**Kick-off: corded pool cleaning robot**

We make moulded fittings and pump parts for pools on our own lines. Our dealers now want a complete robot that scrubs and vacuums both the floor and the walls. They will sell it at a middle price and repair it themselves with hand tools. Cost matters, but a leak in the field costs us more than a better part. Plan for 20,000 a year.

**Duty**
- Pools up to 80 m², 0.4 to 4 m deep, in a 120-minute cycle.
- Floor speed of at least 15 m/min, with 16 m³/h of water filtered.
- It holds 1.5 kg of leaves and sand in at least 2.5 litres. The owner empties it without tools.

**Size and mass**
- At most 470 mm wide, 400 mm long and 450 mm high as it stands on the shop floor.
- At most 8.5 kg out of the water, without cable.

**Loads**
- 150 N on the handle when it is lifted out full of water, and 200 N of push on the handle, fore or aft.
- The filter, full of dirt and water, weighs up to 120 N.
- 100 N of pull on the cable.

**Power, which is given**
- Our poolside supply box delivers 27 V DC and 9 A, and times the cycle.
- The floating cable is 16 m long and 7 mm thick, with two cores of 1.5 mm². It comes with a sealed plug, 23 mm across, moulded on.
- Motors run at a nominal 24 V. Protection is IP68.

**Environment and safety**
- Chlorinated or salt-treated water, full sun, and sand in everything.
- A 12 mm test finger must not reach the pump's moving parts.

Dealers must be able to replace wearing parts singly. Choose processes and suppliers as you see fit.

# The design

**1. What the water asks for**

Four metres of depth is 0.4 bar on every seal. On a wall the robot must be nearly weightless and be pushed against the tiles. The floor needs less: 15 m/min on a 212 mm wide scrubber covers 3.2 m² a minute, so 80 m² takes 25 minutes. That leaves time for several passes and for the walls.

**2. One upward jet, two driven rollers**

Water enters through the bottom, passes a filter bag and leaves through the crown. The jet presses the robot onto floor or wall. Through about 2,900 mm² of open grille, 16 m³/h gives 1,000 × 0.00444² / 0.0029 = 6.8 N.

- *Jet propulsion* would save the drive motor. But the same 7 N would then point along the wall and hold nothing against it.
- *A second drive motor* would steer by speed difference. At 1,025 g with its shaft it takes the estimated 7.5 kg to 8.53 kg before its seals and housing. With the limits at 6 A for the pump and 1.75 A for each drive, the total is 9.5 A, and the box gives 9 A.

So one gearmotor turns both rollers, and something else must steer.

**3. A handle that steers**

The grip is a hollow float on two arms. Its axis is slanted 12.5° in plan. On a wall the float swings 60° to its stop and ends 202 × sin 60° × sin 12.5° = 38 mm off the middle, which turns the robot aside.

- About 3.5 N of net lift at 202 mm gives 0.7 N m.
- Two wave washers of 15 N resist with 4 faces × 15 N × 0.2 × 12 mm = 0.14 N m. That steadies the handle near upright in air.

**4. Rollers that meet the wall first**

PVA foam sleeves, 76 mm across, stand 6 mm ahead of the hood, so they touch a wall first and climb it. Each is stretched from 50 mm onto a 56 mm PVC tube. The bushes sit beside the axle's supports, so an 8 mm stainless axle hardly bends. Small rollers at the four corners run along side walls.

**5. Belts behind the left shell**

The drive shaft is 153 mm from each roller. Gears of the pulleys' 32 mm pitch diameter would need about four idlers a side, all running in sand. One 9 mm HTD belt per roller does it, with 20 teeth at both ends.

- Traction out of the water, at a friction of 0.6, needs 7.5 × 9.81 × 0.6 × 0.038 = 1.7 N m. The gearmotor gives 3 N m.
- The current limit allows 3.5 N m. If one roller jams, its belt pulls 3.5 / 0.0159 = 220 N, against 310 N for ten teeth.
- That pull acts outside the shaft's acetal bush, which takes about 220 × 51 / 29 = 390 N, or 4 MPa.
- A guide roller on an eccentric sets each belt's tension.

**6. One sealed box**

Gearmotor, pump motor and board share one PP-GF30 box, 246 × 73 mm inside. Two boxes would add a second gasket and a sealed lead between them. Each shaft has two lip seals rated for 3 bar, with grease between them. The lid closes on a 3 mm cord squeezed by 23%, and depth presses it shut.

The pump motor turns 76 of its 108 W into shaft power. Its 32 W of loss leaves through a wetted head of anodised aluminium.

**7. The pump**

A propeller of 42 mm pitch at 2,900 rpm advances 2.0 m/s. With half of that lost to slip, the 76 mm duct passes about 16 m³/h. Against 0.05 bar that is 22 W of water power. The widest ring gap in the grille is under 10 mm and the centre hole about 10.4 mm, so a 12 mm finger stops there. With the filter out, a finger could come from below instead, through the 13 mm between pump head and duct. There a pump guard, a ring on eight spokes, leaves gaps of 9 and 7 mm. It is pressed on the head's boss, and the chassis' roof keeps it on.

**8. Trim**

Two foam blocks on the chassis and one foam tube in each roller displace 1.3 litres and lift about 11 N net. All four lie 50 mm to the left, against the gearmotor. I estimate 2.6 N of weight left in water.

**9. Filter from below**

A basket lifted out of the top would be easier to reach. But the duct leaves less than 70 mm of roof on each side, and the motor box lies underneath. So the bottom lid carries the bag, which holds about 2.9 litres and straddles the motor guard with two pockets. Two turn buttons free it by hand, and a rib in a hollow pulls it out. Rubber flaps shut the inlets when the pump stops.

**10. Cable**

The plug passes a 24 mm hole in the hood. A collar on the lead lies in a cradle on the chassis, so the plug takes no pull. The bend guard ends 32 mm short of the rear sleeve's outermost line, which leaves the lead room to turn aside.

**Making it**

- *Injection moulded*, as 20,000 a year pays for tools: ASA where the sun reaches, ABS for chassis and bottom lid, glass-filled grades for motor box, pump guard, propeller and pivot seats, acetal for running parts, TPU for treads and corner rollers, PP for the motor guard.
- *Blow moulded:* the HDPE float grip, closed with a welded plug.
- *Extruded and sawn:* roller tubes. Foam parts are cut from strip or tube.
- *Turned:* pump head and axles.
- *Die cut:* EPDM flaps and the felt panels of the bag. The bag's hoops are bent wire, and the pulley washer is stamped.
- *Soldered:* the FR4 control board.
- *Bought:* motors, seals, belts, roller bushes, connectors, O-rings and stainless screws.

**Assembly and service**

1. Build the motor unit: motors, seals, pump guard, socket, board, gasket, lid. Test it for leaks.
2. Screw the eccentrics and the motor unit into the chassis. Plug in and anchor the lead, already threaded through the loose hood.
3. Fit propeller, motor guard, floats and drain flaps.
4. Fit the right shell, both rollers and the right corner guides, then pulleys, belts and belt guides.
5. Fit the left shell and its corner guides. Set the belts and clamp the eccentrics from inside.
6. Fit hood, bend guard, grille and handle.
7. Put in the lid with its bag, then the two turn buttons.

A belt change means taking off the handle, the left corner guides and the left shell.

**Check against the brief**

| Target | Verdict |
|---|---|
| 470 × 400 × 450 mm | Met with the handle upright: 418 over the corner rollers, 360 over the sleeves, 406 high. Leaned to its stop, the handle makes it 411 long, so the washers' hold on the shop floor is to be tested |
| 8.5 kg | Met on an estimate of 7.5 kg; to be weighed |
| 15 m/min | Met at rated speed: 70 × π × 0.076 = 16.7 m/min |
| 80 m² in 120 minutes | Time is ample; coverage to be tested, also with sand in the bag, as the robot turns only on walls. Past about 0.25 kg of sand the sum below predicts that it stops turning, so it needs a stronger jet or a way to steer on the floor; neither is in the model yet |
| 16 m³/h | To be tested; it rests on the assumed slip |
| Walls | To be tested with a clean bag. Missed with 1.5 kg of sand, which adds 9 N in water, more than the jet can hold: 6.8 N × 0.6 of friction, less the robot's own 2.6 N, leaves 1.5 N, or about 0.25 kg of sand. All 1.5 kg would take a jet of (9 + 2.6) / 0.6 = 19 N, so a larger pump and duct. Before release, a tank test must show with how much sand it still climbs, and the manual must tell the owner to empty the bag before each cycle and whenever the robot stays on the floor |
| 2.5 litres, emptied without tools | Met: about 2.9 litres, two quarter turns |
| 0.4 to 4 m, IP68 | At 0.4 m the outlet still lies 150 mm under water. At 4 m the shaft seals, rated for 3 bar, see 0.4 bar; tightness to be tested |
| 150 N lift | The pivot pins see only 6 MPa; their screws, the side shells, welds and grip are to be tested |
| 200 N on the handle | 860 N on each stop lug, about 25 MPa in the arm's and 45 in the seat's; to be tested |
| 120 N filter | With the load centred, 60 N a button and at most about 25 MPa in it; the chassis posts and a load to one side are to be tested |
| 100 N on the cable | Under 2 MPa on the collar's face; clamp and lead to be tested |
| 27 V, 9 A | Met: 7.75 A at both limits. At the rated 6 A, 24.8 V reaches the robot |
| 12 mm finger | Met, with the filter in or out. With it out, a hand can reach the way into the duct from below, and no switch stops the pump; so the pump guard, with gaps of 9 and 7 mm, keeps the finger out there too. Its spokes take about 5% of the way into the duct, so the 16 m³/h and the climb up walls must be tested with it in place |
| Salt water, sun and sand | To be tested, above all the aluminium head beside stainless screws, acetal in chlorine, and seals, bushes and belts in sand |
| Single spare parts, hand tools | Met for wearing parts, none of which is glued or welded in; pulling the pressed seals and bushes by hand is to be tried; the welded handle is one spare |
| Middle price | Not costed; parts, tools and assembly must be, before release |

Weak spots still open:
- About 0.25 N m of sideways list remains; more foam on the low side must take it out.
- The weight in water is a small difference between large numbers, so it needs trimming in a tank.
- Belts set to 40 N a span go slack on one side above 80 N of pull, or 1.3 N m a roller. To stay taut at a jam's 220 N they need 110 N a span, for which the eccentrics must be worked out. Tooth jump at a jam must be tested.

Can you accept a robot that may stay on the floor, where its handle can't steer it, once its bag holds about 0.25 kg of sand?

design.py (build123d, millimetres) builds the pieces and their assembly, and ends with product, the parts list, where each made piece names the folder of its shop programs. Its other words: bodies: what moves as one, the first standing still; joins: how the copies of a body hold; joints: a tree, each at 0 in the pose drawn; after: joints that move first; holds_by: the pair that keeps a setting, or hand, or load; lifted: off the floor for this move; stops: copies that meet at the end of a range; couples: gears, screws, belts and cables; rolls: how it runs on the floor; cables: drawn only; order: each copy with the way it comes from, and how far; show: about six seconds of the product at work; comes_out: pulls right out; along: threaded on before the wire is fixed; limbs: a latch, tab or flap that bends as part of its piece; yearly: how many are made in a year; spec: the ratings, loads, sizes and flows of such a product; drives: what moves each axis; tools: tool points with their payload. Part 1 of 3:

FILE: design.py
"""Corded pool cleaner. x runs along the rollers, y to the rear, z up."""
import functools
import math

from build123d import *


WALL = 2.6
DRAFT, FINE_DRAFT, SHUT_DRAFT = 1, 0.6, 4  # the last where a mould's halves shut on each other
CORNER_R, ROOT_R = 1.3, 0.7  # inside corners between walls, and at the roots of ribs
SEAM = 0.6  # gap between the outer mouldings
PILOT = {2.9: 2.3, 3.5: 2.8, 4.2: 3.3}  # cored holes for thread-forming screws
CLEAR = {2.9: 3.3, 3.5: 3.9, 4: 4.4, 4.2: 4.6}
WELL_D = 7.6  # counterbore for the head of a 3.5 screw

# Rollers
AXLE_Y, AXLE_Z, AXLE_D, AXLE_END = 142, 38, 8, 196  # the sleeves stand 6 ahead of the hood, so they meet a wall first and climb it
AXLE_TAP, AXLE_DRILL, AXLE_CHAMFER, AXLE_FLAT_L = 13, 17, 0.6, 4.5  # M4 in each end, and a flat that keys it in its shell
SLEEVE_D, SLEEVE_BORE, SLEEVE_L = 76, 50, 212  # stretched by 12 %, it grips the tube with about 3 N m
CORE_D, CORE_BORE, CORE_L = 47, 12, 160  # a float inside each roller
TUBE_D, TUBE_WALL, TUBE_END = 56, 2.2, 145
TUBE_KEYS, TUBE_KEY_W, TUBE_KEY_H = 4, 2, 3
FLANGE_D, FLANGE_T, DRUM_D, DRUM_END, SPIGOT_L = 69, 2.5, 54, 24, 14
TREAD_D, TREAD_ROOT, LOBES = 66, 60, 12
WHEEL_SCREW_R, WHEEL_SCREWS, NOSE_D, NOSE_END = 18, 3, 15, 45  # screwed from inside the tube

# Hood
HOOD_RIM, RIM_SAG, LEDGE_Z, LEDGE_RISE, LEDGE, LEDGE_X = 82, 5, 84, 8, 3, 125  # rim and ledge dip toward the middle
DOME = [(171, 75), (170, 104), (165, 132), (156, 159), (145, 182), (133, 199), (116, 213), (92, 225), (62, 232)]  # y, z at x = 0
DOME_TOP, DOME_TAPER, DOME_SPAN = 238, 0.025, 131  # at x = DOME_SPAN the dome is shorter by DOME_TAPER
FACET = [(74, 160, 134, 37), (100, 166, 117, 35), (126, 163, 104, 30), (152, 156, 90, 24), (178, 144, 77, 19), (204, 125, 63, 13), (230, 100, 52, 8), (250, 78, 46, 5)]  # z, x, y, angle in plan
CREASE_R = 12  # between dome and facets
CROWN_TOP, CROWN_R, CROWN_X, CROWN_Y = 243, 480, 115, 60
HORN_X = 84.5
HORN = [(196, 123, 36, 15), (210, 114, 39, 15), (224, 103, 42, 14.5), (236, 93, 46, 13.5), (245, 84, 51, 11.5), (251, 76, 57, 8), (253.5, 69, 63, 2.5)]  # z, toe, heel, half width
HATCH_X, HATCH_Y, HATCH_R, HATCH_SCREW_Y, HATCH_SCREW_Z = 61, 53, 8, 56, 228
GRILLE_PAD_X, GRILLE_PAD_Y, GRILLE_PAD_H, GRILLE_UNDER, GRILLE_RINGS, GRILLE_SPOKES = 55, 45, 1.6, 239.5, (6.5, 17, 27.5, 38), 8  # no gap passes a 12 mm finger
HOOD_SCREWS, HOOD_BOSS_Z = [(x, y) for x in (-32, 32) for y in (-75, 75)], 205
CABLE_D, SNOUT_X, SNOUT_Y, SNOUT_Z, SNOUT_R, GUARD_HOLE, BEND_L = 7, 56, 122, 198, 17, 24, 26  # cable entry behind the crown; the lead's plug passes it
SCOOP_R = 16  # the entry is set back in a scoop, so that the lead has room to bend when the rear roller meets a wall

# Side shells
SIDE = [(8, 140, 201, 193), (34, 140, 201, 193), (60, 138, 201, 193.5), (82, 128, 201, 193), (103, 113, 200.5, 190), (125, 99, 195, 184), (148, 86, 184.5, 177), (171, 75, 173, 168), (194, 66, 163.5, 160.5), (217, 57, 156, 154.5), (240, 49, 150, 149)]  # z, half length, x in the middle, x at the ends
SIDE_FOOT, SIDE_R, BAND_DRAFT = 20, 7, 2
POD_X, POD_Y, POD_R, POD_HEEL, POD_IN, BROW_IN, AXLE_BOSS_X = 199, 143, 21, 108, 181, 145, 191.5
BROW = [(165, 61), (159, 71.5), (149, 79.5), (136, 83.5), (123, 82), (112, 73)]  # y, z of the brow over each wheel
BLEND = [(142, 81.5), (128.5, 87.5), (114.5, 100)]  # y, z of the hollow in which a brow flows into the band
ARCH_TOP, ARCH_FOOT, ARCH_DEEP = 108, 100, 1.6
SHELL_SCREWS = [(186, 27, 88), (186, -27, 88), (140, 45, 207), (140, -45, 207)]  # where shell and chassis meet
VENTS, VENT_PITCH, VENT_X, NOTCH_Z = 5, 14, 134, 214
PEG_AT, PEG_D, PEG_L = (177, 68, 150), 11, 24
GUIDE_KEYS, GUIDE_T, GUIDE_BACK, GUIDE_FRONT = [(6, 7.5), (6, -7.5)], 7, 9.5, 14
GUIDE_PIN, GUIDE_PIN_HOLE, GUIDE_ROLLER_D, GUIDE_ROLLER_H = (19.5, 5.2), 3, 10, 9

# Handle: its axis lies at a slant in plan. On a wall the float swings up to its stop, 38 off the middle, and steers the robot aside
SLANT, PIVOT_Z, GRIP_H, SWING = 12.5, 173, 202, 60
PAD_U, SEAT_U, HEEL_U, BARREL_U, BARREL_D, HUB_D, JOURNAL_D, JOURNAL_END = 161, 171.5, 175.2, 199, 28, 32, 14, 13.2
PAD_T, SEAT_SCREW_R, DOWEL_D, DOWEL_L = 4.2, 12, 6.4, 4
LUG_IN, LUG_OUT, ARM_LUG = 7.7, 15.7, 3.5  # stop lugs, and half the width of an arm's; 200 N on the grip gives 860 N in each, 24 MPa in the arm's and 45 in the seat's
KNOB_FLAT = 5.2  # two flats keep the knob from turning in its seat
WAVE_BORE, WAVE_D, WAVE_T, WAVE_GAP, WAVES = 20.4, 26, 0.25, 1.4, 3  # two wave washers of 15 N hold 0.14 N m: the handle stands in air, and the float's 0.7 N m swings it
KNOB_D, KNOB_END = 27, 210
CAP_U, CAP_L, CAP_D, GRIP_D, GRIP_U, RIB_PITCH, RIB_H = 121, 75, 62, 43, 84, 8, 1.3
NECK_D, BEAD_D, BEAD_L, BEAD_FLAT, MOUTH_D, GRIP_WALL, GRIP_END = 32, 46, 12, 19, 26, 1.8, 146  # beads inside the caps, keyed by two flats
ARM = [(4, 186.6, 21, 19), (36, 187, 25, 22), (68, 185.5, 29, 24), (100, 180, 33, 25), (132, 170, 37, 26), (164, 156, 40, 27), (192, 145, 40, 27)]  # z above the pivot, u, width, thickness
ARM_PINS = [(187, 40, 8), (180, 100, 9), (158, 160, 10), (172, 202, 17)]  # u, z, depth of the socket
VENT_D, VENT_U, FLOOD_D, FLOOD_U = 3, 130, 7, 192  # each arm floods through its barrel and vents at its cap's crown
PIVOT = Pos(0, 0, PIVOT_Z) * Rot(0, 0, -SLANT)

# Chassis
TUB_X, TUB_Y, TUB_R, TUB_RIM, DECK_Z, KNEE_Z = 162, 100, 12, 16, 84, 122
ROOF_X, ROOF_Y, ROOF_R, ROOF_Z, BULKHEAD_X = 108, 90, 20, 188, 120
DUCT_D, DUCT_TOP = 76, 236
DECK_X, DECK_Y, FLOAT_X, FLOAT_Y0, FLOAT_Y1, FLOAT_H = 126, 158, 72, 106, 144, 72
FLOAT_MID = -50  # all four floats lie to the left, against the gearmotor's weight
DRAIN_Y, DRAIN_Z, DRAIN_X, DRAIN_SCREWS = 27, 34, 168, [(-10, 16), (10, 16)]
CLAMP_Y, CLAMP_Z, CLAMP_T, CLAMP_SCREWS = 76, 208, 3, (-12.5, 12.5)
ANCHOR_D, ANCHOR_L = 14, 10
ANCHOR_Z = CLAMP_Z - ANCHOR_D / 2
LATCH_X, LATCH_R, LATCH_W, LATCH_T = 171, 19, 12, 3.6  # a turn button reaches 10 under each end of the lid; 60 N gives 15 MPa in it, and 16 in its post
LATCH_POST, LATCH_FOOT, LATCH_LUG, LATCH_HUB = 8, 16, 27.5, 17
LATCH_CORD, LATCH_GAP, LATCH_WASHER = 2, 1.6, (4.3, 12, 1)  # an O-ring, squeezed by a fifth, draws it up against the lid and keeps it open or shut
CABLE_X, PLUG_D, GROMMET_HOLE, GROMMET_T = 62, 23, 28, 3  # the plug stands through the roof, where a hand takes it
HEM_RIBS_X, HEM_RIBS_Y = (-130, -100, -60, -20, 20, 60, 100, 130), (-60, 60)

# Motor unit
BOX_MID, BOX_X, BOX_Y, BOX_R, BOX_RIM, BOX_ROOF, BOX_WALL = -14, 123, 36.5, 6, 58, 128, 3  # inside, at the rim
RIM_X, RIM_Y, RIM_T, CORD, GROOVE_W, GROOVE_H = 138, 51, 4, 3, 4, 2.3
RIM_SCREWS = [(BOX_MID + 45 * (k - 2.5), y) for k in range(6) for y in (-46.5, 46.5)]
END_SCREWS = [(BOX_MID + side * (RIM_X - 4.5), y) for side in (-1, 1) for y in (-33, 33)]
BOX_POSTS, BOX_POST_Z = [(x, y) for x in (-92, 92) for y in (-28, 28)], 149
PUMP_D, PUMP_L, PUMP_Z, PUMP_PCD, PUMP_SHAFT, PUMP_SHAFT_TOP = 63, 92, 167, 45, 8, 209
GEAR_X, GEAR_SQUARE, GEAR_HOLES, GEAR_L, DRIVE_Z, DRIVE_SHAFT = -135.5, 60, 22, 96, 95, 10
SPIGOT_D, SEAL_D, SEAL_W, SEAL_FLOOR, FLAT, RAMP = 16, 22, 7, 3.8, 1, 30  # two seals on each shaft, with grease between them; each flat runs out in a ramp
SEAL_TOP = SEAL_FLOOR + 2 * SEAL_W + 0.3
HEAD_D, HEAD_T, HEAD_SPIGOT, HEAD_LIP, HEAD_HOLE, HEAD_CORD, HEAD_GROOVE = 68, 3, 54, 4.4, 4.5, 2.5, (3.4, 1.9)  # the pump's wetted head; its O-ring is squeezed by 24 %
BOX_NOSE_D, BOX_NOSE_X, BUSH_D, BUSH_L = 28, 166.5, 22.6, 7  # the box's own nose carries the drive shaft's outer bush, and pilots the box in the chassis
DRIVE_FLATS = {"depth": 1.5, "sides": (1, -1)}  # 7 across: 39 MPa in a pulley at the 3.5 N m to which the bridge limits the motor
PROP_D, PROP_Z, PROP_HUB, PROP_PITCH, BLADES, BLADE_SPAN, BLADE_T, BLADE_Z = 72, 190, 15, 42, 3, 96, 2.6, 5
PUMP_GUARD_D, PUMP_GUARD_H, PUMP_GUARD_SPOKES = 86.8, 10.5, 8  # with the filter out, its ring keeps a 12 mm finger from the propeller; it ends 0.5 under the chassis' roof
BOARD_MID, BOARD_X, BOARD_Y, BOARD_Z, BOARD_R, BOARD_T = 73, 34, 33, 108, 4, 1.6
BOARD_HOLES, BOARD_HOLE = [(x, y) for x in (-28, 28) for y in (-27, 27)], 3.2
LEAD_X, LEAD_Y, LEAD_TURN = 35, (-9, -13), 12  # the socket's leads pass between board and pump motor, so the board goes in and out with their plug on
HEADERS = {"drive": (-14, -26), "supply": (2, -26), "pump": (14, -26)}
HEADER_PITCH, HEADER_HOLE = {"drive": 2.5, "supply": 7.92, "pump": 3.96}, {"drive": 1, "supply": 1.7, "pump": 1.7}  # JST XH, three-way VH and two-way VH, so that no two leads can be swapped
HEADER_FLOOR, PLUG_TOP = {"drive": 2.1, "supply": 3.2, "pump": 3.2}, {"drive": 9.8, "supply": 16.5, "pump": 16.5}
SOCKET_D, TOWER_D, TOWER_Z = 16, 29, 168  # inside
GUARD_X, GUARD_Y, GUARD_Z, GUARD_TOP, GUARD_WALL, MESH, MESH_PITCH = 150, 52, 45, 109, 2, 9, 13
GUARD_SCREWS = [(x * MESH_PITCH, y * MESH_PITCH) for x in (-8.5, 6.5) for y in (-2, 2)]

# Belt drive behind the left shell: ISO 13050 H5M. Ten teeth in mesh carry 310 N, that is 5 N m, on either belt alone
PITCH, TEETH, BELT_TEETH, BELT_W, BELT_BACK, BELT_LAND, TOOTH_H = 5, 20, 82, 9, 1.17, 0.57, 2.06
PITCH_R = TEETH * PITCH / math.tau
PULLEY_X, PULLEY_L, PULLEY_FLANGE, PULLEY_FLANGE_T, PULLEY_WASHER_T = 170.5, 10.4, 37, 1, 1
IDLER_Y, IDLER_D, IDLER_X, IDLER_END, POST_D = 64, 32, 171, 189.5, 7
THROW, ECCENTRIC_D, ECCENTRIC_X, ECCENTRIC_AF, ECCENTRIC_PIN, ECCENTRIC_PILOT = 3, 14, 167, 22, 7.5, 14  # a spanner from below turns it: 2.7 of belt length, for 40 N in each span
IDLER_L, POST_Y = 2 * PULLEY_L - 0.4, IDLER_Y + THROW
POST_PLAY, POST_SLOT = 0.2, 1.4  # one socket of a shell is round and locates it; the other is a slot, this much longer, and keeps it level

# Bottom lid and filter
COLLAR_X, COLLAR_Y, COLLAR_R, COLLAR_TOP = 149, 91.5, 3, 30
INLET_X, INLET_Y, INLET_W, MOUTH_Z, FLAP_T, FLAP_SCREWS, FLAP_SCREW_Y = 75, 64, 16, 24, 1.5, (-60, 0, 60), 82  # the flaps open toward the middle
FLAP_HINGE = FLAP_SCREW_Y - 6
PULL_X, PULL_Y, PULL_Z = 32, 24, 25  # a hollow with a rib to pull the lid by
BAG_T, BAG_TOP, BAG_SADDLE, BAG_GAP, BAG_R = 0.8, 130, 41, 55.5, 10  # it holds 3 litres
HEM_CORD, HEM_Z, HEM_GAP = 4, 19.2, 1.2  # the elastic piping along the bag's edge hugs the collar, and can't pass the gap between collar and ribs
BAG_X, BAG_FOOT = COLLAR_X + BAG_T - 0.1, HEM_Z + 1.4
WIRE_D, HOOP_X, HOOP_Y, HOOP_R = 3, 136, 73, 15
HOOP_H = BAG_TOP - BAG_T - WIRE_D / 2 - TUB_RIM
FLAP_R, INLET_FLAP, DRAIN_FLAP = 3, ((-INLET_X - 4, INLET_X + 4), (INLET_Y - INLET_W / 2 - 3, FLAP_SCREW_Y + 5)), ((-16, 16), (-12, 22))  # limits in x and y

X, Y, Z = Vector(1, 0, 0), Vector(0, 1, 0), Vector(0, 0, 1)
ON_BASE = (Align.CENTER, Align.CENTER, Align.MIN)


# Shared shapes

def tan(degrees):
    return math.tan(math.radians(degrees))


def polar(r, degrees):
    return r * math.cos(math.radians(degrees)), r * math.sin(math.radians(degrees))


def slopes(rows, column):
    """How much a wall of unit thickness measures level, at each row."""
    near = [(rows[max(k - 1, 0)], rows[min(k + 1, len(rows) - 1)]) for k in range(len(rows))]
    return [math.hypot(1, (b[column] - a[column]) / (b[0] - a[0])) for a, b in near]


def at_height(rows, column, z):
    a, b = next(((a, b) for a, b in zip(rows, rows[1:]) if z <= b[0]), rows[-2:])
    return a[column] + (b[column] - a[column]) * (z - a[0]) / (b[0] - a[0])


def inward(points, t):
    """An outline that runs anticlockwise, moved in by t."""
    near = [(points[max(k - 1, 0)], points[min(k + 1, len(points) - 1)]) for k in range(len(points))]
    return [(p[0] - t * (b[1] - a[1]) / math.dist(a, b), p[1] + t * (b[0] - a[0]) / math.dist(a, b)) for p, (a, b) in zip(points, near)]


def pin(at, way, d, length, draft=0):
    """A round boss or core of diameter d at its root, that narrows by its draft."""
    plane = Plane(at, z_dir=way)
    return Solid.make_cone(d / 2, d / 2 - length * tan(draft), length, plane) if draft else Solid.make_cylinder(d / 2, length, plane)


def pilot(at, way, screw, depth):
    """A drafted hole for a thread-forming screw, to size where the screw grips."""
    return pin(at, way, PILOT[screw] + min(depth, 14) * tan(FINE_DRAFT), depth, FINE_DRAFT)


def lead_in(at, way, d, size=0.8):
    """The chamfer at the mouth of a hole that runs along way."""
    return Solid.make_cone(d / 2 + size + 0.2, d / 2 - 1.5, size + 1.7, Plane(Vector(at) - Vector(way) * 0.2, z_dir=way))


def rounded(x, y, r, z, at=(0, 0), on=Plane.XY):
    """A rounded rectangle of half sizes x and y."""
    with BuildSketch(on.offset(z)) as outline:
        with Locations(at):
            RectangleRounded(2 * x, 2 * y, r) if r else Rectangle(2 * x, 2 * y)
    return outline.sketch


def block(x, y, r, z0, z1, draft=DRAFT, at=(0, 0), on=Plane.XY):
    """A block or rib of half sizes x and y at z0, that narrows toward z1 by its draft."""
    less = abs(z1 - z0) * tan(draft)
    with BuildPart() as part:
        if draft:
            loft([rounded(x, y, r, z0, at, on), rounded(x - less, y - less, r and max(r - less, 0.2), z1, at, on)], ruled=True)
        else:
            extrude(rounded(x, y, r, z0, at, on), amount=z1 - z0, dir=on.z_dir)
    return part.part


def turned(*points):
    """A solid of revolution about z through points (r, z)."""
    with BuildPart() as part:
        with BuildSketch(Plane.XZ):
            Polygon(*points, align=None)
        revolve(axis=Axis.Z)
    return part.part


def flatted(d, z0, z1, draft=0, depth=FLAT, sides=(1,)):
    """A shaft end or a bore with a flat on those sides of x, of diameter d at z0, that widens toward z1 by its draft."""
    way = Z * math.copysign(1, z1 - z0)
    with BuildPart() as part:
        add(pin((0, 0, z0), way, d, abs(z1 - z0), -draft))
        add([block(d / 2, d, 0, z0, z1, draft, (side * (d - depth), 0)) for side in sides], mode=Mode.SUBTRACT)
    return part.part


def level(edges, z):
    """Those of the edges that lie flat at height z."""
    return edges.filter_by(lambda edge: all(abs((edge @ f).Z - z) < 0.01 for f in (0, 0.3, 0.7)))


def inside_corners(part, least=30):
    """The edges at which two faces meet in a hollow, turning by more than that angle."""
    seen, found = {}, ShapeList()
    for face in part.faces():
        for edge in face.edges():
            normal = face.normal_at(edge @ 0.5)
            if edge in seen and normal.get_angle(seen[edge]) > least and normal.cross(seen[edge]).dot(edge % 0.5) < 0:
                found.append(edge)
            seen[edge] = normal
    return found


def ball(t):
    """The sphere of the crown and the shoulders, t under their face."""
    return Solid.make_sphere(CROWN_R - t, Plane((0, 0, CROWN_TOP - CROWN_R), x_dir=(0, 0, -1), z_dir=(0, 1, 0)))


# Hood and grille

def horn(t):
    with BuildPart() as part:
        for k, (z, toe, heel, half) in enumerate(HORN):
            up = k / (len(HORN) - 1)
            less = t * (1 - 0.8 * up ** 6)
            toe, heel, half = toe - 1.5 * less, heel + less, half - less
            wide, waist = heel + 0.38 * (toe - heel), toe - 0.2 * (toe - heel)
            with BuildSketch(Plane.XY.offset(z - t * up ** 3)):
                with BuildLine():
                    Spline((0, heel), (half, wide), (0.55 * half, waist), (0, toe), (-0.55 * half, waist), (-half, wide), periodic=True)
                make_face()
        loft()
    return part.part


@functools.cache
def hood_form(t):
    """The hood as a solid, t under its outer face."""
    with BuildPart() as dome:
        for x in (-180, -90, 0, 90, 180):
            k, drop = 1 - DOME_TAPER * (x / DOME_SPAN) ** 2, x * x / (2 * CROWN_R)
            half = [(y * k, z - drop * (z - DOME[0][1]) / (DOME_TOP - DOME[0][1])) for y, z in DOME]
            arch = inward([*half, (0, DOME_TOP - drop), *[(-y, z) for y, z in half[::-1]]], t)
            with BuildSketch(Plane.YZ.offset(x)):
                with BuildLine():
                    add(Edge.make_spline([Vector(p) for p in arch], parameters=[*range(9), 10, *range(12, 21)]))
                    Line(arch[-1], arch[0])
                make_face()
        loft()
    with BuildPart() as facets:
        for (z, x, y, angle), steep in zip(FACET, slopes(FACET, 1)):
            x -= t * steep / math.cos(math.radians(angle))
            nose, waist = x - (195 - y) * tan(angle), x + (y - 20) * tan(angle)
            with BuildSketch(Plane.XY.offset(z)):
                Polygon((nose, -195), (waist, -20), (waist, 20), (nose, 195), (-nose, 195), (-waist, 20), (-waist, -20), (-nose, -195), align=None)
        loft()
    with BuildPart() as lip:  # the ledge along the lower edge
        for x in (-180, -90, 0, 90, 180):
            out = (x / DOME_SPAN) ** 2
            y, z = DOME[0][0] * (1 - DOME_TAPER * out) + LEDGE - t, LEDGE_Z + LEDGE_RISE * out - 0.4 * t
            half = [(y + 0.3, DOME[0][1] + 1), (y, z), (y - 7, z + 8)]
            with BuildSketch(Plane.YZ.offset(x)):
                Polygon(*half, *[(-y, z) for y, z in half[::-1]], align=None)
        loft()
        add(block(LEDGE_X - t, 200, 0, 70, 120, 3), mode=Mode.INTERSECT, clean=False)
    with BuildPart() as crown:
        with BuildSketch(Plane.YZ):
            Polygon((t - CROWN_Y - 5, 200), (CROWN_Y + 5 - t, 200), (CROWN_Y - 1 - t, 250), (t + 1 - CROWN_Y, 250), align=None)
        extrude(amount=2 * CROWN_X, both=True)
        add(block(CROWN_X + 5.5, 2 * CROWN_Y, 0, 195, 255, SHUT_DRAFT), mode=Mode.INTERSECT)  # its ends lean, where the mould's halves shut
        add(ball(t), mode=Mode.INTERSECT)
        if t:
            fillet(crown.edges().filter_by(lambda edge: edge.length > CROWN_X * 2 and edge.center().Z > 220), CORNER_R)
    with BuildPart() as snout:  # takes the bend guard
        r = SNOUT_R - t
        with BuildSketch(Plane.XZ.offset(t - SNOUT_Y)):
            with BuildLine():
                ThreePointArc((SNOUT_X + r, SNOUT_Z), (SNOUT_X, SNOUT_Z + r - 0.5), (SNOUT_X - r, SNOUT_Z))
                Polyline((SNOUT_X - r, SNOUT_Z), (SNOUT_X - r - 2, 165), (SNOUT_X + r + 2, 165), (SNOUT_X + r, SNOUT_Z))
            make_face()
        extrude(amount=50)
    with BuildPart() as scoop:
        r, rise = SCOOP_R + t, 2 * SNOUT_R
        with BuildSketch(Plane.XZ.offset(t - SNOUT_Y)):
            with BuildLine():
                x, z = polar(r, -DRAFT)
                wide = x + rise * tan(DRAFT)
                ThreePointArc((SNOUT_X + x, SNOUT_Z + z), (SNOUT_X, SNOUT_Z - r), (SNOUT_X - x, SNOUT_Z + z))
                Polyline((SNOUT_X - x, SNOUT_Z + z), (SNOUT_X - wide, SNOUT_Z + z + rise), (SNOUT_X + wide, SNOUT_Z + z + rise), (SNOUT_X + x, SNOUT_Z + z))
            make_face()
        extrude(amount=50, dir=Y)
        fillet(scoop.edges().group_by(Axis.Y)[0].sort_by(Axis.Z)[:-1], CORNER_R + t)
    with BuildPart() as form:
        add(dome.part, clean=False)
        add(facets.part, mode=Mode.INTERSECT, clean=False)
        fillet([edge for edge in form.edges() if edge.length > 150 and 100 < abs(edge.center().X) < 150 and edge.center().Z > 150], CREASE_R - t)
        horns = [Pos(x, 0, 0) * Rot(0, 0, a) * horn(t) for x in (HORN_X, -HORN_X) for a in (0, 180)]
        add(scoop.part, mode=Mode.SUBTRACT, clean=False)
        add([lip.part, crown.part, snout.part, *horns], clean=False)
    return form.part


def under_hood():
    """All below the hood's rim."""
    with BuildPart() as room:
        with BuildSketch(Plane.XZ):
            with BuildLine():
                ThreePointArc((-DOME_SPAN, HOOD_RIM), (0, HOOD_RIM - RIM_SAG), (DOME_SPAN, HOOD_RIM))
                Polyline((DOME_SPAN, HOOD_RIM), (250, HOOD_RIM), (250, 0), (-250, 0), (-250, HOOD_RIM), (-DOME_SPAN, HOOD_RIM))
            make_face()
        extrude(amount=250, both=True)
    return room.part


def band_edge(z):
    """Where the band of a side shell ends under the hood."""
    return max(at_height(FACET, 1, z) - 5, CROWN_X + SEAM)


def brow_blend(t, side, sections):
    """The blend between brow and band, t under its face; each section is an x and how far it is sunk there."""
    with BuildPart() as blend:
        for x, sunk in sections:
            arc = [(side * y, z) for y, z in inward(BLEND, t + sunk)]
            with BuildSketch(Plane.YZ.offset(x)):
                with BuildLine():
                    ThreePointArc(*arc)
                    Polyline(arc[-1], (side * BROW[-1][0], BROW[-1][1] - 3), arc[0])
                make_face()
        loft(ruled=True)
    return blend.part


def side_notch(gap):
    """What a side shell takes out of the hood, with a gap round it."""
    edge = inward([(y + (end - band_edge(z)) * tan(BAND_DRAFT), z) for z, y, _, end in SIDE[2:]], -gap)
    brow = inward(BROW, -gap - (POD_X - BROW_IN) * tan(DRAFT))
    with BuildPart() as notch:
        with BuildSketch(Plane.YZ.offset(CROWN_X + SEAM - gap)):
            with BuildLine():
                Spline(*edge)
                Spline(*[(-y, z) for y, z in edge])
                for y, z in (edge[0], edge[-1]):
                    Line((y, z), (-y, z))
            make_face()
        extrude(amount=150, dir=X)
        for side in (1, -1):
            with BuildSketch(Plane.YZ.offset(BROW_IN - 8)):
                with BuildLine():
                    Spline(*[(side * y, z) for y, z in brow])
                    Line((side * brow[0][0], brow[0][1]), (side * brow[-1][0], brow[-1][1]))
                make_face()
            extrude(amount=100, dir=X)
            add(brow_blend(-gap, side, [(BROW_IN, -0.7), (POD_X, -0.6)]))
    return notch.part


def hatch(less, z0, z1, draft):
    """The outline of the grille with an ear for each screw."""
    with BuildPart() as part:
        add(block(HATCH_X - less, HATCH_Y - less, HATCH_R, z0, z1, draft))
        add([pin((0, y, z0), Z, WELL_D + 6 - 2 * less, z1 - z0, draft) for y in (-HATCH_SCREW_Y, HATCH_SCREW_Y)])
    return part.part


def make_hood():
    with BuildPart() as room:
        add(hood_form(WALL), clean=False)
        add([pin((x, y, HOOD_BOSS_Z), Z, 7.2, 30, -DRAFT) for x, y in HOOD_SCREWS], mode=Mode.SUBTRACT, clean=False)
    with BuildPart() as hood:
        add(hood_form(0), clean=False)
        fillet(inside_corners(hood).filter_by(lambda edge: edge.center().Z > HORN[0][0] and abs(edge.center().X) < CROWN_X + 2 and abs(edge.center().X - SNOUT_X) > SNOUT_R), CORNER_R)  # at the feet of horns and crown
        add(room.part, mode=Mode.SUBTRACT, clean=False)
        fillet(inside_corners(hood).filter_by(lambda edge: edge.is_closed and edge.center().Z > HOOD_BOSS_Z), ROOT_R)
        openings = [under_hood(), side_notch(SEAM), Rot(0, 0, 180) * side_notch(SEAM), hatch(0, 222, 250, -DRAFT)]
        holes = [pin((SNOUT_X, SNOUT_Y + 1, SNOUT_Z), -Y, GUARD_HOLE, 5), *[pilot((x, y, HOOD_BOSS_Z), Z, 3.5, 20) for x, y in HOOD_SCREWS]]
        add(openings + holes, mode=Mode.SUBTRACT, clean=False)
        fillet(inside_corners(hood).filter_by(lambda edge: edge.center().Z < KNEE_Z), CORNER_R)  # along the ledges
    return hood.part


def grille_form(t):
    """All under the grille's face, t below it."""
    with BuildPart() as pad:
        add(block(GRILLE_PAD_X + 1 - t, GRILLE_PAD_Y + 1 - t, 8 - t, 225, 250, 4))
        add(ball(t - GRILLE_PAD_H), mode=Mode.INTERSECT)
    with BuildPart() as form:
        add(block(120, 120, 0, 200, 260, 0))
        add(ball(t), mode=Mode.INTERSECT)
        add(pad.part)
    return form.part


def make_grille():
    r = DUCT_D / 2
    with BuildPart() as grille:
        add(hatch(SEAM, 224, 250, -DRAFT))  # the seam has room for the gate's vestige
        add(grille_form(0), mode=Mode.INTERSECT)
        add(grille_form(WALL), mode=Mode.SUBTRACT)
        add(pin((0, 0, 230), Z, DUCT_D, 20), mode=Mode.SUBTRACT)
        add(turned((r + 3.3, 233), (r + 5, 233), (r + 5.2, 241.5), (r + 3.1, 241.5)))  # collar round the duct
        for ring in GRILLE_RINGS:
            top = CROWN_TOP + 5.5 - 2 * (ring / r) ** 2
            add(turned((ring - 1.3, GRILLE_UNDER), (ring + 1.3, GRILLE_UNDER), (ring + 1.1, top - 0.7), (ring + 0.5, top), (ring - 0.5, top), (ring - 1.1, top - 0.7)))
        with PolarLocations((GRILLE_RINGS[0] + r) / 2, GRILLE_SPOKES):
            add(block((r - GRILLE_RINGS[0]) / 2, 1.2, 0, GRILLE_UNDER, CROWN_TOP + 2.5))
        for y in (-HATCH_SCREW_Y, HATCH_SCREW_Y):
            add(pin((0, y, HATCH_SCREW_Z - 2.4), Z, WELL_D + 3.8, 13, -DRAFT))
            add([pin((0, y, HATCH_SCREW_Z), Z, WELL_D, 20, -DRAFT), pin((0, y, 220), Z, CLEAR[3.5], 10)], mode=Mode.SUBTRACT)
    return grille.part


# Side shells and corner guides

@functools.cache
def side_body(t):
    with BuildPart() as body:
        for (z, y, mid, end), along, across in zip(SIDE, slopes(SIDE, 1), slopes(SIDE, 2)):
            y, mid, end = y - t * along, mid - t * across, end - t * across
            back = y + (end - 100) * tan(BAND_DRAFT)
            with BuildSketch(Plane.XY.offset(z)) as section:
                with BuildLine():
                    ThreePointArc((end, -y), (mid, 0), (end, y))
                    Polyline((end, y), (100, back), (100, -back), (end, -y))
                make_face()
                fillet(section.vertices().group_by(Axis.X)[-1], SIDE_R - t)
        loft()
    return body.part


def pod(t, side):
    """The housing over an axle's end, and the brow over its wheel."""
    flip = lambda *points: [(side * y, z) for y, z in points]
    with BuildPart() as part:
        for x, less in ((130, t - (POD_X - 130) * tan(DRAFT)), (POD_X - 2.5 - 0.4 * t, t), (POD_X - t, 2.5 + 0.4 * t)):
            r, brow = POD_R - less, inward(BROW, less)
            nose, sole, heel = (POD_Y + r, AXLE_Z), (POD_Y, AXLE_Z - r), (POD_HEEL + less, AXLE_Z - r)
            chin = (POD_Y + r - 1.5, brow[0][1] - 2)
            with BuildSketch(Plane.YZ.offset(x)):
                with BuildLine():
                    Spline(*flip(*brow))
                    Polyline(*flip(brow[-1], heel, sole))
                    ThreePointArc(*flip(sole, (POD_Y + r * math.sqrt(0.5), AXLE_Z - r * math.sqrt(0.5)), nose))
                    Polyline(*flip(nose, chin, brow[0]))
                make_face()
        loft(ruled=True)
    return part.part


def pivot_pocket(t):
    """Takes the pivot's seat, and widens on one side so that it draws along x; a flat at its edge lets an arm's lug down into it."""
    with BuildPart() as pocket:
        for deep in (0, 35):
            r, wider = HUB_D / 2 + 0.5 + 0.9 * t + deep * tan(3), deep * tan(SLANT - 1) / 2
            with BuildSketch(Plane.YZ.offset(PAD_U - t + deep)):
                with Locations((wider, 0)):
                    Ellipse(r + wider + 0.1, r)
        loft()
        add(block(HUB_D / 4 + 0.15 + 0.8 * t, 12, 0, SEAT_U - t, SEAT_U + 15, -DRAFT, (-HUB_D / 4 - 0.15, 14), Plane.YZ))
    return PIVOT * pocket.part


@functools.cache
def side_form(t):
    """A side shell as a solid, t under its outer face."""
    with BuildPart() as arch:
        for x, less in ((185, 0), (205, -2)):
            foot, top = ARCH_FOOT + 1.3 * t - less, ARCH_TOP + t - less
            with BuildSketch(Plane.YZ.offset(x)):
                with BuildLine():
                    Bezier((-foot, 10), (-0.45 * foot, 1.33 * top - 3.3), (0.45 * foot, 1.33 * top - 3.3), (foot, 10))
                    Line((foot, 10), (-foot, 10))
                make_face()
        loft()
        add(side_body(t + ARCH_DEEP), mode=Mode.SUBTRACT, clean=False)
    with BuildPart() as limits:  # the sole, and the bevel along the shoulder
        with BuildSketch(Plane.XZ):
            Polygon((90, SIDE_FOOT + t - 110 * tan(DRAFT)), (210, SIDE_FOOT + t + 10 * tan(DRAFT)), (210, 160 - 1.4 * t), (120 - 1.4 * t, 250), (90, 250), align=None)
        extrude(amount=200, both=True)
    wells = [pin((x + WALL - t, y, z), X, WELL_D + 1.6 * t, 30, -DRAFT if z < 100 else -2) for x, y, z in SHELL_SCREWS]
    wells.append(pin(Vector(PEG_AT) - X * t, X, PEG_D + 1 + 1.6 * t, 15, -3))
    wells.append(pivot_pocket(t))
    with BuildPart() as form:
        add(side_body(t), clean=False)
        add(ball(t), mode=Mode.INTERSECT, clean=False)
        add(limits.part, mode=Mode.INTERSECT, clean=False)
        add(arch.part, mode=Mode.SUBTRACT, clean=False)
        add([pod(t, 1), pod(t, -1)], clean=False)
        add([brow_blend(t, side, [(135, -0.9), (185 - 0.3 * t, 0), (193 - t, 3.5)]) for side in (1, -1)], clean=False)
        add(wells, mode=Mode.SUBTRACT, clean=False)
    return form.part


def side_trim(out):
    """All that lies inboard of a side shell's rim, grown by out."""
    edge = [(band_edge(z) + out, z) for z, *_ in FACET[1:6]]
    top, foot, brow = CROWN_X + SEAM + out, POD_IN + out, BROW_IN + out
    with BuildPart() as trim:
        with BuildSketch(Plane.XZ):
            with BuildLine():
                Spline(*edge)
                Polyline(edge[-1], (top, 209), (top, 300), (40, 300), (40, -40), (foot, -40), (foot, 62), (foot - 6, 73), (brow + 14, 76.5), (brow, 78), (brow, 86), edge[0])
            make_face()
        extrude(amount=260, both=True)
    return trim.part


def vent_places():
    return [VENT_PITCH * (k - (VENTS - 1) / 2) for k in range(VENTS)]


def shoulder_vents(top=240):
    return [block(1.8, 5, 1.5, 218, top, 0, (VENT_X, y)) for y in vent_places()]


def post_slot():
    """The second socket, with its lead-in: a slot toward the first, as the two mouldings shrink differently."""
    with BuildPart() as slot:
        for x, wider in ((IDLER_END - 0.2, 2), (IDLER_END + 0.8, 0), (IDLER_END + 4.2, 0)):
            with BuildSketch(Plane.YZ.offset(x)):
                with Locations((-POST_Y, IDLER_Z)):
                    SlotCenterToCenter(POST_SLOT, POST_D + POST_PLAY + wider)
        loft(ruled=True)
    return slot.part


def make_side_shell():
    bosses = [pin((AXLE_BOSS_X, y, AXLE_Z), X, 14, 6.2, -DRAFT) for y in (-AXLE_Y, AXLE_Y)]
    bosses += [pin((IDLER_END, y, IDLER_Z), X, 12, 6.6, -DRAFT) for y in (-POST_Y, POST_Y)]
    holes = [pin((x - 1, y, z), X, CLEAR[3.5], 5) for x, y, z in [*SHELL_SCREWS, Vector(PEG_AT) - X * WALL]]
    for side in (1, -1):
        holes += [facing((AXLE_END, side * AXLE_Y, AXLE_Z), -X, -Z) * flatted(AXLE_D + 0.1, 0, 8), lead_in((AXLE_BOSS_X, side * AXLE_Y, AXLE_Z), X, AXLE_D + 0.1), pin((AXLE_END - 1, side * AXLE_Y, AXLE_Z), X, CLEAR[4], 6)]
        holes += [pin((POD_X + 1, side * (AXLE_Y + y), AXLE_Z + z), -X, 3.8, 5) for y, z in GUIDE_KEYS]
    holes += [pin((IDLER_END + 4.2, POST_Y, IDLER_Z), -X, POST_D + POST_PLAY, 6), lead_in((IDLER_END, POST_Y, IDLER_Z), X, POST_D + POST_PLAY), post_slot()]
    bosses.append(PIVOT * pin((PAD_U - 1, 0, 0), -X, HUB_D + 3, PAD_T - 1, SLANT + 2))
    for z, d in ((0, 10), (SEAT_SCREW_R, 4.7), (-SEAT_SCREW_R, 4.7)):  # cored along x, so wide enough for the slant
        holes.append(pin((PIVOT * Pos(PAD_U - PAD_T / 2, 0, z)).position - X * 5, X, d, 10))
    for y in (-SEAT_SCREW_R, SEAT_SCREW_R):
        at = (PIVOT * Pos(PAD_U - DOWEL_L / 2, y, 0)).position
        holes.append(block(DOWEL_D / 2 + 0.7, DOWEL_D / 2 + 0.17, DOWEL_D / 2, at.X - 5, at.X + 4, 0, (at.Y, at.Z), Plane.YZ))
    holes += [block(3.5, 1.6, 1.4, 146, 162, 0, (y, NOTCH_Z), Plane.YZ) for y in vent_places()]
    pivot_axis = PIVOT * Edge.make_line((0, 0, 0), (KNOB_END, 0, 0))
    with BuildPart() as shell:
        add(side_form(0), clean=False)
        add(side_form(WALL), mode=Mode.SUBTRACT, clean=False)
        add(side_trim(0), mode=Mode.SUBTRACT, clean=False)
        add(bosses, clean=False)
        fillet(inside_corners(shell).filter_by(lambda edge: edge.center().Z < ARCH_FOOT and (edge.length > 100 or edge.is_closed and edge.length > 30)), CORNER_R)  # sole and lower bosses
        fillet(inside_corners(shell).filter_by(lambda edge: edge.length > 40 and HUB_D / 2 + 1 < edge.distance_to(pivot_axis) < HUB_D), CORNER_R)  # behind the pivot's pocket
        add(holes + shoulder_vents(), mode=Mode.SUBTRACT, clean=False)
    return shell.part


def make_guide_holder():
    """Covers an axle's end and carries a wall roller; x points to the robot's end, z outward."""
    with BuildPart() as cheek:
        with BuildSketch(Plane.XZ) as ear:
            Polygon((GUIDE_FRONT - 1.5, 0), (GUIDE_PIN[0] + 4, 0), (GUIDE_PIN[0] + 3.8, 9), (GUIDE_PIN[0] - 3, 9), (GUIDE_FRONT - 3, GUIDE_T - 1), align=None)
            fillet(ear.vertices().group_by(Axis.Y)[-1], 3)
        extrude(amount=12, both=True)
    with BuildPart() as holder:
        for less, top, mode in ((0, GUIDE_T, Mode.ADD), (2, GUIDE_T - 2, Mode.SUBTRACT)):
            for z, inset in ((0, less), (1.5, less + 1.5 * tan(DRAFT)), (top, less + top * tan(14))):
                with BuildSketch(Plane.XY.offset(z)) as outline:
                    Polygon((inset - GUIDE_BACK, inset - 16.5), (GUIDE_FRONT - inset, inset - 11.5), (GUIDE_FRONT - inset, 11.5 - inset), (inset - GUIDE_BACK, 16.5 - inset), align=None)
                    fillet(outline.vertices(), 5.5 - inset)
            loft(ruled=True, mode=mode)
        fillet(level(holder.edges(), GUIDE_T - 2), 1)
        add(pin((0, 0, 0), Z, 12.6, GUIDE_T - 1, -DRAFT))
        for y in (-1, 1):  # ears
            add(cheek.part & block(20, 1.6, 0, 0, 10, at=(GUIDE_PIN[0], y * (GUIDE_ROLLER_H / 2 + 1.8))))
        add([pin((x, y, -2.2), Z, 3.4, GUIDE_T + 1.2, -DRAFT) for x, y in GUIDE_KEYS])
        add([pin((0, 0, 2.5), Z, 8.4, 8, -DRAFT), pin((0, 0, -1), Z, CLEAR[4], 5), pin((GUIDE_PIN[0], -12, GUIDE_PIN[1]), Y, GUIDE_PIN_HOLE, 24)], mode=Mode.SUBTRACT)
    return holder.part


def make_guide_roller():
    r, h = GUIDE_ROLLER_D / 2, GUIDE_ROLLER_H / 2
    return turned((1.8, -h), (r - 1, -h), (r - 0.2, 1 - h), (r, 0), (r - 0.2, h - 1), (r - 1, h), (1.8, h), (1.72, 0))


def make_cable_peg():
    r = PEG_D / 2
    with BuildPart() as peg:
        add(turned((0, 0), (r - 0.6, 0), (r - 0.3, PEG_L - 8), (r + 0.7, PEG_L - 6), (r + 0.9, PEG_L - 4), (r + 0.9, PEG_L - 1.5), (r - 0.2, PEG_L), (3.2, PEG_L), (3, PEG_L - 9), (0, PEG_L - 9)))
        add(pilot((0, 0, 0), Z, 3.5, PEG_L - 8), mode=Mode.SUBTRACT)
    return peg.part


# Handle: x is the pivot's axis, z runs up the arms

@functools.cache
def arm_form(t):
    """An arm with its cap and its pivot barrel as a solid, t under the outer face."""
    r, cap = BARREL_D / 2 - t, CAP_D / 2 - t
    with BuildPart() as form:
        for (z, u, width, thick), steep in zip(ARM, slopes(ARM, 1)):
            with BuildSketch(Plane.XY.offset(z)):
                with Locations((u, 0)):
                    Ellipse(width / 2 - t * steep, thick / 2 - t)
        loft()
        with BuildSketch(Plane.XZ):
            with BuildLine():
                EllipticalCenterArc((CAP_U + t, GRIP_H), CAP_L - 2 * t, cap, start_angle=0, arc_size=90)
                Polyline((CAP_U + t, GRIP_H + cap), (CAP_U - 1, GRIP_H + cap), (CAP_U - 1, GRIP_H), (CAP_U + CAP_L - t, GRIP_H))
            make_face()
        revolve(axis=Axis((0, 0, GRIP_H), X))
        with BuildSketch(Plane.XY.offset(GRIP_H)):  # the cap's flat end, drafted from the weld face
            face = CAP_U + t - 0.45
            Polygon((face, 0), (face + CAP_D * tan(0.75), CAP_D), (CAP_U - 9, CAP_D), (CAP_U - 9, -CAP_D), (face + CAP_D * tan(0.75), -CAP_D), align=None)
        extrude(amount=CAP_D, both=True, mode=Mode.SUBTRACT)
        with BuildSketch(Plane.XY):
            Polygon((HEEL_U + t - 0.1, 0), (BARREL_U - t + 0.3, 0), (BARREL_U - t - 0.1, r), (HEEL_U + 5, r), (HEEL_U + 3 + 0.4 * t, HUB_D / 2 - t), (HEEL_U + t + 0.3, HUB_D / 2 - t), align=None)
        revolve(axis=Axis.X)
    return form.part


def arm_bores(more=0):
    return [pin((CAP_U - 1, 0, GRIP_H), X, NECK_D + 0.3 + more, 5), pin((BARREL_U + 1, 0, 0), -X, JOURNAL_D + 0.3 + more, BARREL_U - SEAT_U + 2, FINE_DRAFT)]


def arm_vents(more=0):
    return [pin((VENT_U, 0, GRIP_H + CAP_D / 2 + 1), -Z, VENT_D + more, 6), pin((FLOOD_U, 0, -BARREL_D / 2 - 1), Z, FLOOD_D + more, 5)]


def arm_half(side):
    """The half on that side of y = 0; pins on the one enter sockets in the other."""
    with BuildPart() as room:
        add(arm_form(WALL), clean=False)
        add([pin((u, 0, z), Y * side, 4 if side > 0 else 6.4, 30, -FINE_DRAFT) for u, z, _ in ARM_PINS], mode=Mode.SUBTRACT, clean=False)
        add(block(1, 9, 0, -side * 32, -side * (BEAD_FLAT + 0.1), at=(CAP_U + WALL + BEAD_L / 2, GRIP_H), on=Plane.XZ), mode=Mode.SUBTRACT, clean=False)  # bears on the bead's flat
    with BuildPart() as half:
        add(arm_form(0), clean=False)
        add(room.part, mode=Mode.SUBTRACT, clean=False)
        for y, less in ((LUG_IN - 1.5, -0.1), (LUG_OUT - 0.3, 0.05)):  # the stop lug, clear of the weld
            with BuildSketch(Plane.XZ.offset(-side * y)):
                with Locations((SEAT_U + 0.35 + less, 0)):
                    Rectangle(HEEL_U - SEAT_U + 1, 2 * (ARM_LUG - less), align=(Align.MIN, Align.CENTER))
        loft(ruled=True, clean=False)
        add([block(150, 40, 0, -30, 260, 0, (150, -40 * side)), *arm_bores(), *arm_vents()], mode=Mode.SUBTRACT, clean=False)
        if side > 0:
            add([pin((u, 0, z), -Y, 3, 2.8) for u, z, _ in ARM_PINS], clean=False)
        else:
            add([pin((u, 0, z), -Y, 3.2, depth, FINE_DRAFT) for u, z, depth in ARM_PINS], mode=Mode.SUBTRACT, clean=False)
    return half.part


def make_arm_pin_half():
    return arm_half(1)


def make_arm_socket_half():
    return arm_half(-1)


def grip_form(t, end=GRIP_END):
    """The float as a solid along x, t under its face; it is blown through the mouth at +x."""
    r, shoulder, bead = GRIP_D / 2 - t, CAP_U - 0.6, CAP_U + WALL + 0.2
    neck = [(shoulder - t, CAP_D / 2 - t), (shoulder - t, NECK_D / 2 - t), (bead + t, NECK_D / 2 - t), (bead + t, BEAD_D / 2 - t), (bead + BEAD_L - t, BEAD_D / 2 - t), (bead + BEAD_L - t, MOUTH_D / 2 - t)]
    with BuildPart() as form:
        with BuildSketch() as section:
            with BuildLine():
                for u in range(-GRIP_U, GRIP_U, RIB_PITCH):
                    ThreePointArc((u, r - RIB_H), (u + RIB_PITCH / 2, r), (u + RIB_PITCH, r - RIB_H))
                for side in (1, -1):
                    Spline(*[(side * u, v) for u, v in ((GRIP_U, r - RIB_H), (GRIP_U + 6, r + 1), (GRIP_U + 20, r + 7.5), neck[0])])
                    Polyline(*[(side * u, v) for u, v in neck])
                u, v = neck[-1]
                Polyline((u, v), (end, v), (end, 0), (-u, 0), (-u, v))
            make_face()
            at = lambda *points: [p for p in section.vertices() if any(math.dist((p.X, p.Y), q) < 0.01 for q in points)]
            both = lambda *points: [(side * u, v) for u, v in points for side in (1, -1)]
            fillet(at(*both(neck[0], neck[3], neck[4])), 3.4 - t)
            if t:
                fillet(at(*both(neck[1], neck[2]), neck[5]), t)
        revolve(axis=Axis.X)
        with GridLocations(2 * bead + BEAD_L, 2 * (BEAD_FLAT - t + 5), 2, 2):
            Box(BEAD_L + 1, 10, BEAD_D, mode=Mode.SUBTRACT)
    return form.part


def make_float_grip():
    with BuildPart() as grip:
        add(grip_form(0))
        add(grip_form(GRIP_WALL, GRIP_END + 1), mode=Mode.SUBTRACT)
    return grip.part


def make_grip_plug():
    r = MOUTH_D / 2 - GRIP_WALL
    return turned((0, 2), (MOUTH_D / 2, 2), (MOUTH_D / 2, 0), (r, 0), (r, -2.5), (r - 0.5, -5), (r - 1.8, -5), (r - 2, 0), (0, 0))


def make_pivot_seat():
    """Stands in the shell's pocket; z = 0 is the pocket's floor. Two lugs end the handle's swing, and two dowels pass that load to the shell."""
    r, top, journal, gap = HUB_D / 2, SEAT_U - PAD_U, JOURNAL_END / 2 + 0.1, 90 - SWING
    flank = [polar(v, 90 - gap + math.degrees(math.asin(ARM_LUG / v))) for v in (LUG_IN, LUG_OUT)]  # lies flat on an arm's lug
    with BuildPart() as seat:
        add(turned((r, 0), (r - 0.2, top), (journal + 0.4, top), (journal, top - 0.5), (journal, top - 3), (0, top - 3), (0, -3), (4.2, -3), (4.4, top - 5.2), (journal + 1.8, top - 5.2), (journal + 2, top - 2.2), (r - 2.2, top - 2.2), (r - 2, 0)))
        with Locations((0, 0, top - 3.5)), GridLocations(2 * KNOB_FLAT + 2.4, 0, 2, 1):
            add(block(1.1, 3.8, 0, 0, 3.2))
        with PolarLocations(0, 2):
            add([pin((0, SEAT_SCREW_R, 0), Z, 6.4, top - 1, -DRAFT), pin((SEAT_SCREW_R, 0, -DOWEL_L), Z, DOWEL_D, DOWEL_L + top - 1, -FINE_DRAFT)])
        with BuildSketch(Plane.XY.offset(top - 0.5)):
            with PolarLocations(0, 2):
                Polygon(*flank, (0, LUG_OUT), *[(-x, y) for x, y in flank[::-1]], align=None)
        extrude(amount=HEEL_U - SEAT_U + 0.3, taper=FINE_DRAFT)
        with PolarLocations(0, 2):
            add([pilot((0, SEAT_SCREW_R, 0), Z, 3.5, top - 1.1), pilot((SEAT_SCREW_R, 0, -DOWEL_L), Z, 2.9, DOWEL_L + top - 2.2)], mode=Mode.SUBTRACT)
        add(pilot((0, 0, top - 3), -Z, 4.2, top + 1), mode=Mode.SUBTRACT)
    return seat.part


def make_pivot_knob():
    """Head and journal in one; z = 0 stands in the seat."""
    root, r = SEAT_U - 3, JOURNAL_D / 2
    head, end = BARREL_U + WAVE_GAP - root, KNOB_END - root
    with BuildPart() as knob:
        with BuildSketch(Plane.XZ):
            with BuildLine():
                Polyline((4.7, end), (4.3, 3), (CLEAR[4.2] / 2, 3), (CLEAR[4.2] / 2, 0), (JOURNAL_END / 2 - 0.5, 0), (JOURNAL_END / 2, 0.5), (r, head), (r + 0.2, end - 4), (8.5, end - 4.4), (8.7, head - 0.9), (WAVE_BORE / 2 - 0.4, head - 0.9), (WAVE_BORE / 2 - 0.2, head), (KNOB_D / 2, head), (KNOB_D / 2 - 0.1, head + 3))
                ThreePointArc((KNOB_D / 2 - 0.1, head + 3), (10.5, end - 1.8), (4.7, end))
            make_face()
        revolve(axis=Axis.Z)
        with GridLocations(2 * KNOB_FLAT + 4, 0, 2, 1):
            Box(4, JOURNAL_D, 3, align=ON_BASE, mode=Mode.SUBTRACT)
    return knob.part


def make_wave_washer():
    """As fitted, pressed down from a free height of 2.4."""
    steps, swing = 8, (WAVE_GAP - WAVE_T) / 2 + 0.1
    with BuildPart() as wave:
        for k in range(steps + 1):
            with BuildSketch(Plane.XZ.rotated((0, 0, 360 / WAVES * k / steps))):
                with Locations(((WAVE_BORE + WAVE_D) / 4, swing * math.sin(math.tau * k / steps))):
                    Rectangle((WAVE_D - WAVE_BORE) / 2, WAVE_T)
        loft()
    with BuildPart() as ring:
        with PolarLocations(0, WAVES):
            add(wave.part)
    return ring.part


# Chassis

def tub_section(z, t):
    less = (z - TUB_RIM) * tan(FINE_DRAFT) + t
    return rounded(TUB_X - less, TUB_Y - less, TUB_R - less, z)

@functools.cache
def tub_form(t):
    """The chassis' bell as a solid, t under its outer face; below the deck its outside leans the other way."""
    with BuildPart() as form:
        skirt = [tub_section(TUB_RIM - 5, t)] if t else [tub_section(TUB_RIM, 0), tub_section(DECK_Z, -2 * (DECK_Z - TUB_RIM) * tan(FINE_DRAFT)), tub_section(DECK_Z + WALL, 0)]
        loft([*skirt, tub_section(KNEE_Z - 0.35 * t, t), rounded(ROOF_X - 0.5 * t, ROOF_Y - 0.8 * t, ROOF_R - t, ROOF_Z - t)], ruled=True)
        fillet(level(form.edges(), KNEE_Z - 0.35 * t) + level(form.edges(), ROOF_Z - t), CORNER_R + WALL - t)
        add([pin((x, y, ROOF_Z - 5), Z, WELL_D + 6 - 1.8 * t, HOOD_BOSS_Z - ROOF_Z + 5 - t, DRAFT) for x, y in HOOD_SCREWS])
        add([pin((x, y, BOX_POST_Z + WALL - t), Z, WELL_D + 1.7 * t, 45, -DRAFT) for x, y in BOX_POSTS], mode=Mode.SUBTRACT)
    return form.part


def side_fittings():
    """Posts, bulkhead, drain and latch lug on the +x side: what is added, and what is cored."""
    wall = TUB_X - 2
    with BuildPart() as bulkhead:
        with BuildSketch(Plane.XZ):
            Polygon((BULKHEAD_X - 0.3, 168), (BULKHEAD_X + WALL, 165), (BULKHEAD_X + WALL, 212), (BULKHEAD_X + 0.4, 212), align=None)
        extrude(amount=54, both=True)
    more, less = [bulkhead.part], []
    for x, y, z in SHELL_SCREWS:
        root = wall if z < KNEE_Z else BULKHEAD_X + 1
        more.append(pin((x, y, z), -X, 8, x - root, -DRAFT))
        less.append(pilot((x, y, z), -X, 3.5, x - root - 2))
        if z > KNEE_Z:
            more.append(block(1.3, 31, 0, root, x - 0.5, FINE_DRAFT, (y, z - 31), Plane.YZ))
    more.append(block(14.5, 10.5, 4, wall, DRAIN_X, DRAFT, (DRAIN_Y, DRAIN_Z), Plane.YZ))
    less.append(block(12, 8, 2, wall - 3, DRAIN_X + 1, -DRAFT, (DRAIN_Y, DRAIN_Z), Plane.YZ))
    for y, z in DRAIN_SCREWS:
        more.append(pin((DRAIN_X, DRAIN_Y + y, DRAIN_Z + z), -X, 6.4, DRAIN_X - wall, -DRAFT))
        less.append(pilot((DRAIN_X, DRAIN_Y + y, DRAIN_Z + z), -X, 2.9, 12))
    more.append(block(LATCH_HUB / 2, 2.2, 1, wall, LATCH_X + 6, FINE_DRAFT, (0, LATCH_LUG + 2.1), Plane.YZ))
    more.append(pin((LATCH_X, 0, LATCH_LUG + 1), -Z, LATCH_POST + 0.15, LATCH_LUG + 1 - LATCH_FOOT, FINE_DRAFT))
    return more, less


def shell_posts():
    """Pilot the right shell in the sockets that take the eccentrics on the left: what is added, and what is cored."""
    more = [post for y in (-POST_Y, POST_Y) for post in (pin((IDLER_X, y, IDLER_Z), -X, 11, IDLER_X - TUB_X + 2, -DRAFT), pin((IDLER_END + 3.8, y, IDLER_Z), -X, POST_D, 24, -FINE_DRAFT))]
    return more, [pin((TUB_X, y, IDLER_Z), X, 3, 35, -FINE_DRAFT) for y in (-POST_Y, POST_Y)]


def drive_seats():
    """On the left, the seats of the motor box's nose and of the eccentrics: what is added, and what is cored."""
    more, less = [pin((-TUB_X - 2.5, 0, DRIVE_Z), X, BOX_NOSE_D + 2 * WALL, 4.5, -DRAFT)], [pin((-TUB_X - 3, 0, DRIVE_Z), X, BOX_NOSE_D + 0.2, 8)]
    for y in (-POST_Y, POST_Y):
        at = Vector(-ECCENTRIC_X, y, IDLER_Z)
        more.append(pin(at, X, ECCENTRIC_PIN + 6.5, ECCENTRIC_X - TUB_X + 1, -DRAFT))
        less += [pin(at, X, ECCENTRIC_PIN + 0.15, 4.5), lead_in(at, X, ECCENTRIC_PIN + 0.15, 0.5), pin(at, X, CLEAR[3.5], 9)]
    return more, less


def latch_pilots():
    return [pilot((side * LATCH_X, 0, LATCH_FOOT), Z, 3.5, 13.4) for side in (1, -1)]


def inner_wall(z):
    """The x of the bell's inner face at its ends."""
    return TUB_X - WALL - (z - TUB_RIM) * tan(FINE_DRAFT)


def deck_root():
    """The radius under each deck, sunk a little into the wall."""
    half = TUB_Y + (DECK_Z - TUB_RIM) * tan(FINE_DRAFT) + CORNER_R - 0.03
    with BuildPart() as root:
        with BuildSketch(Plane.YZ):
            with Locations((0, DECK_Z - CORNER_R)):
                Rectangle(2 * half, CORNER_R, align=(Align.CENTER, Align.MIN))
                with GridLocations(2 * half, 0, 2, 1):
                    Circle(CORNER_R, mode=Mode.SUBTRACT)
        extrude(amount=DECK_X, both=True)
    return root.part
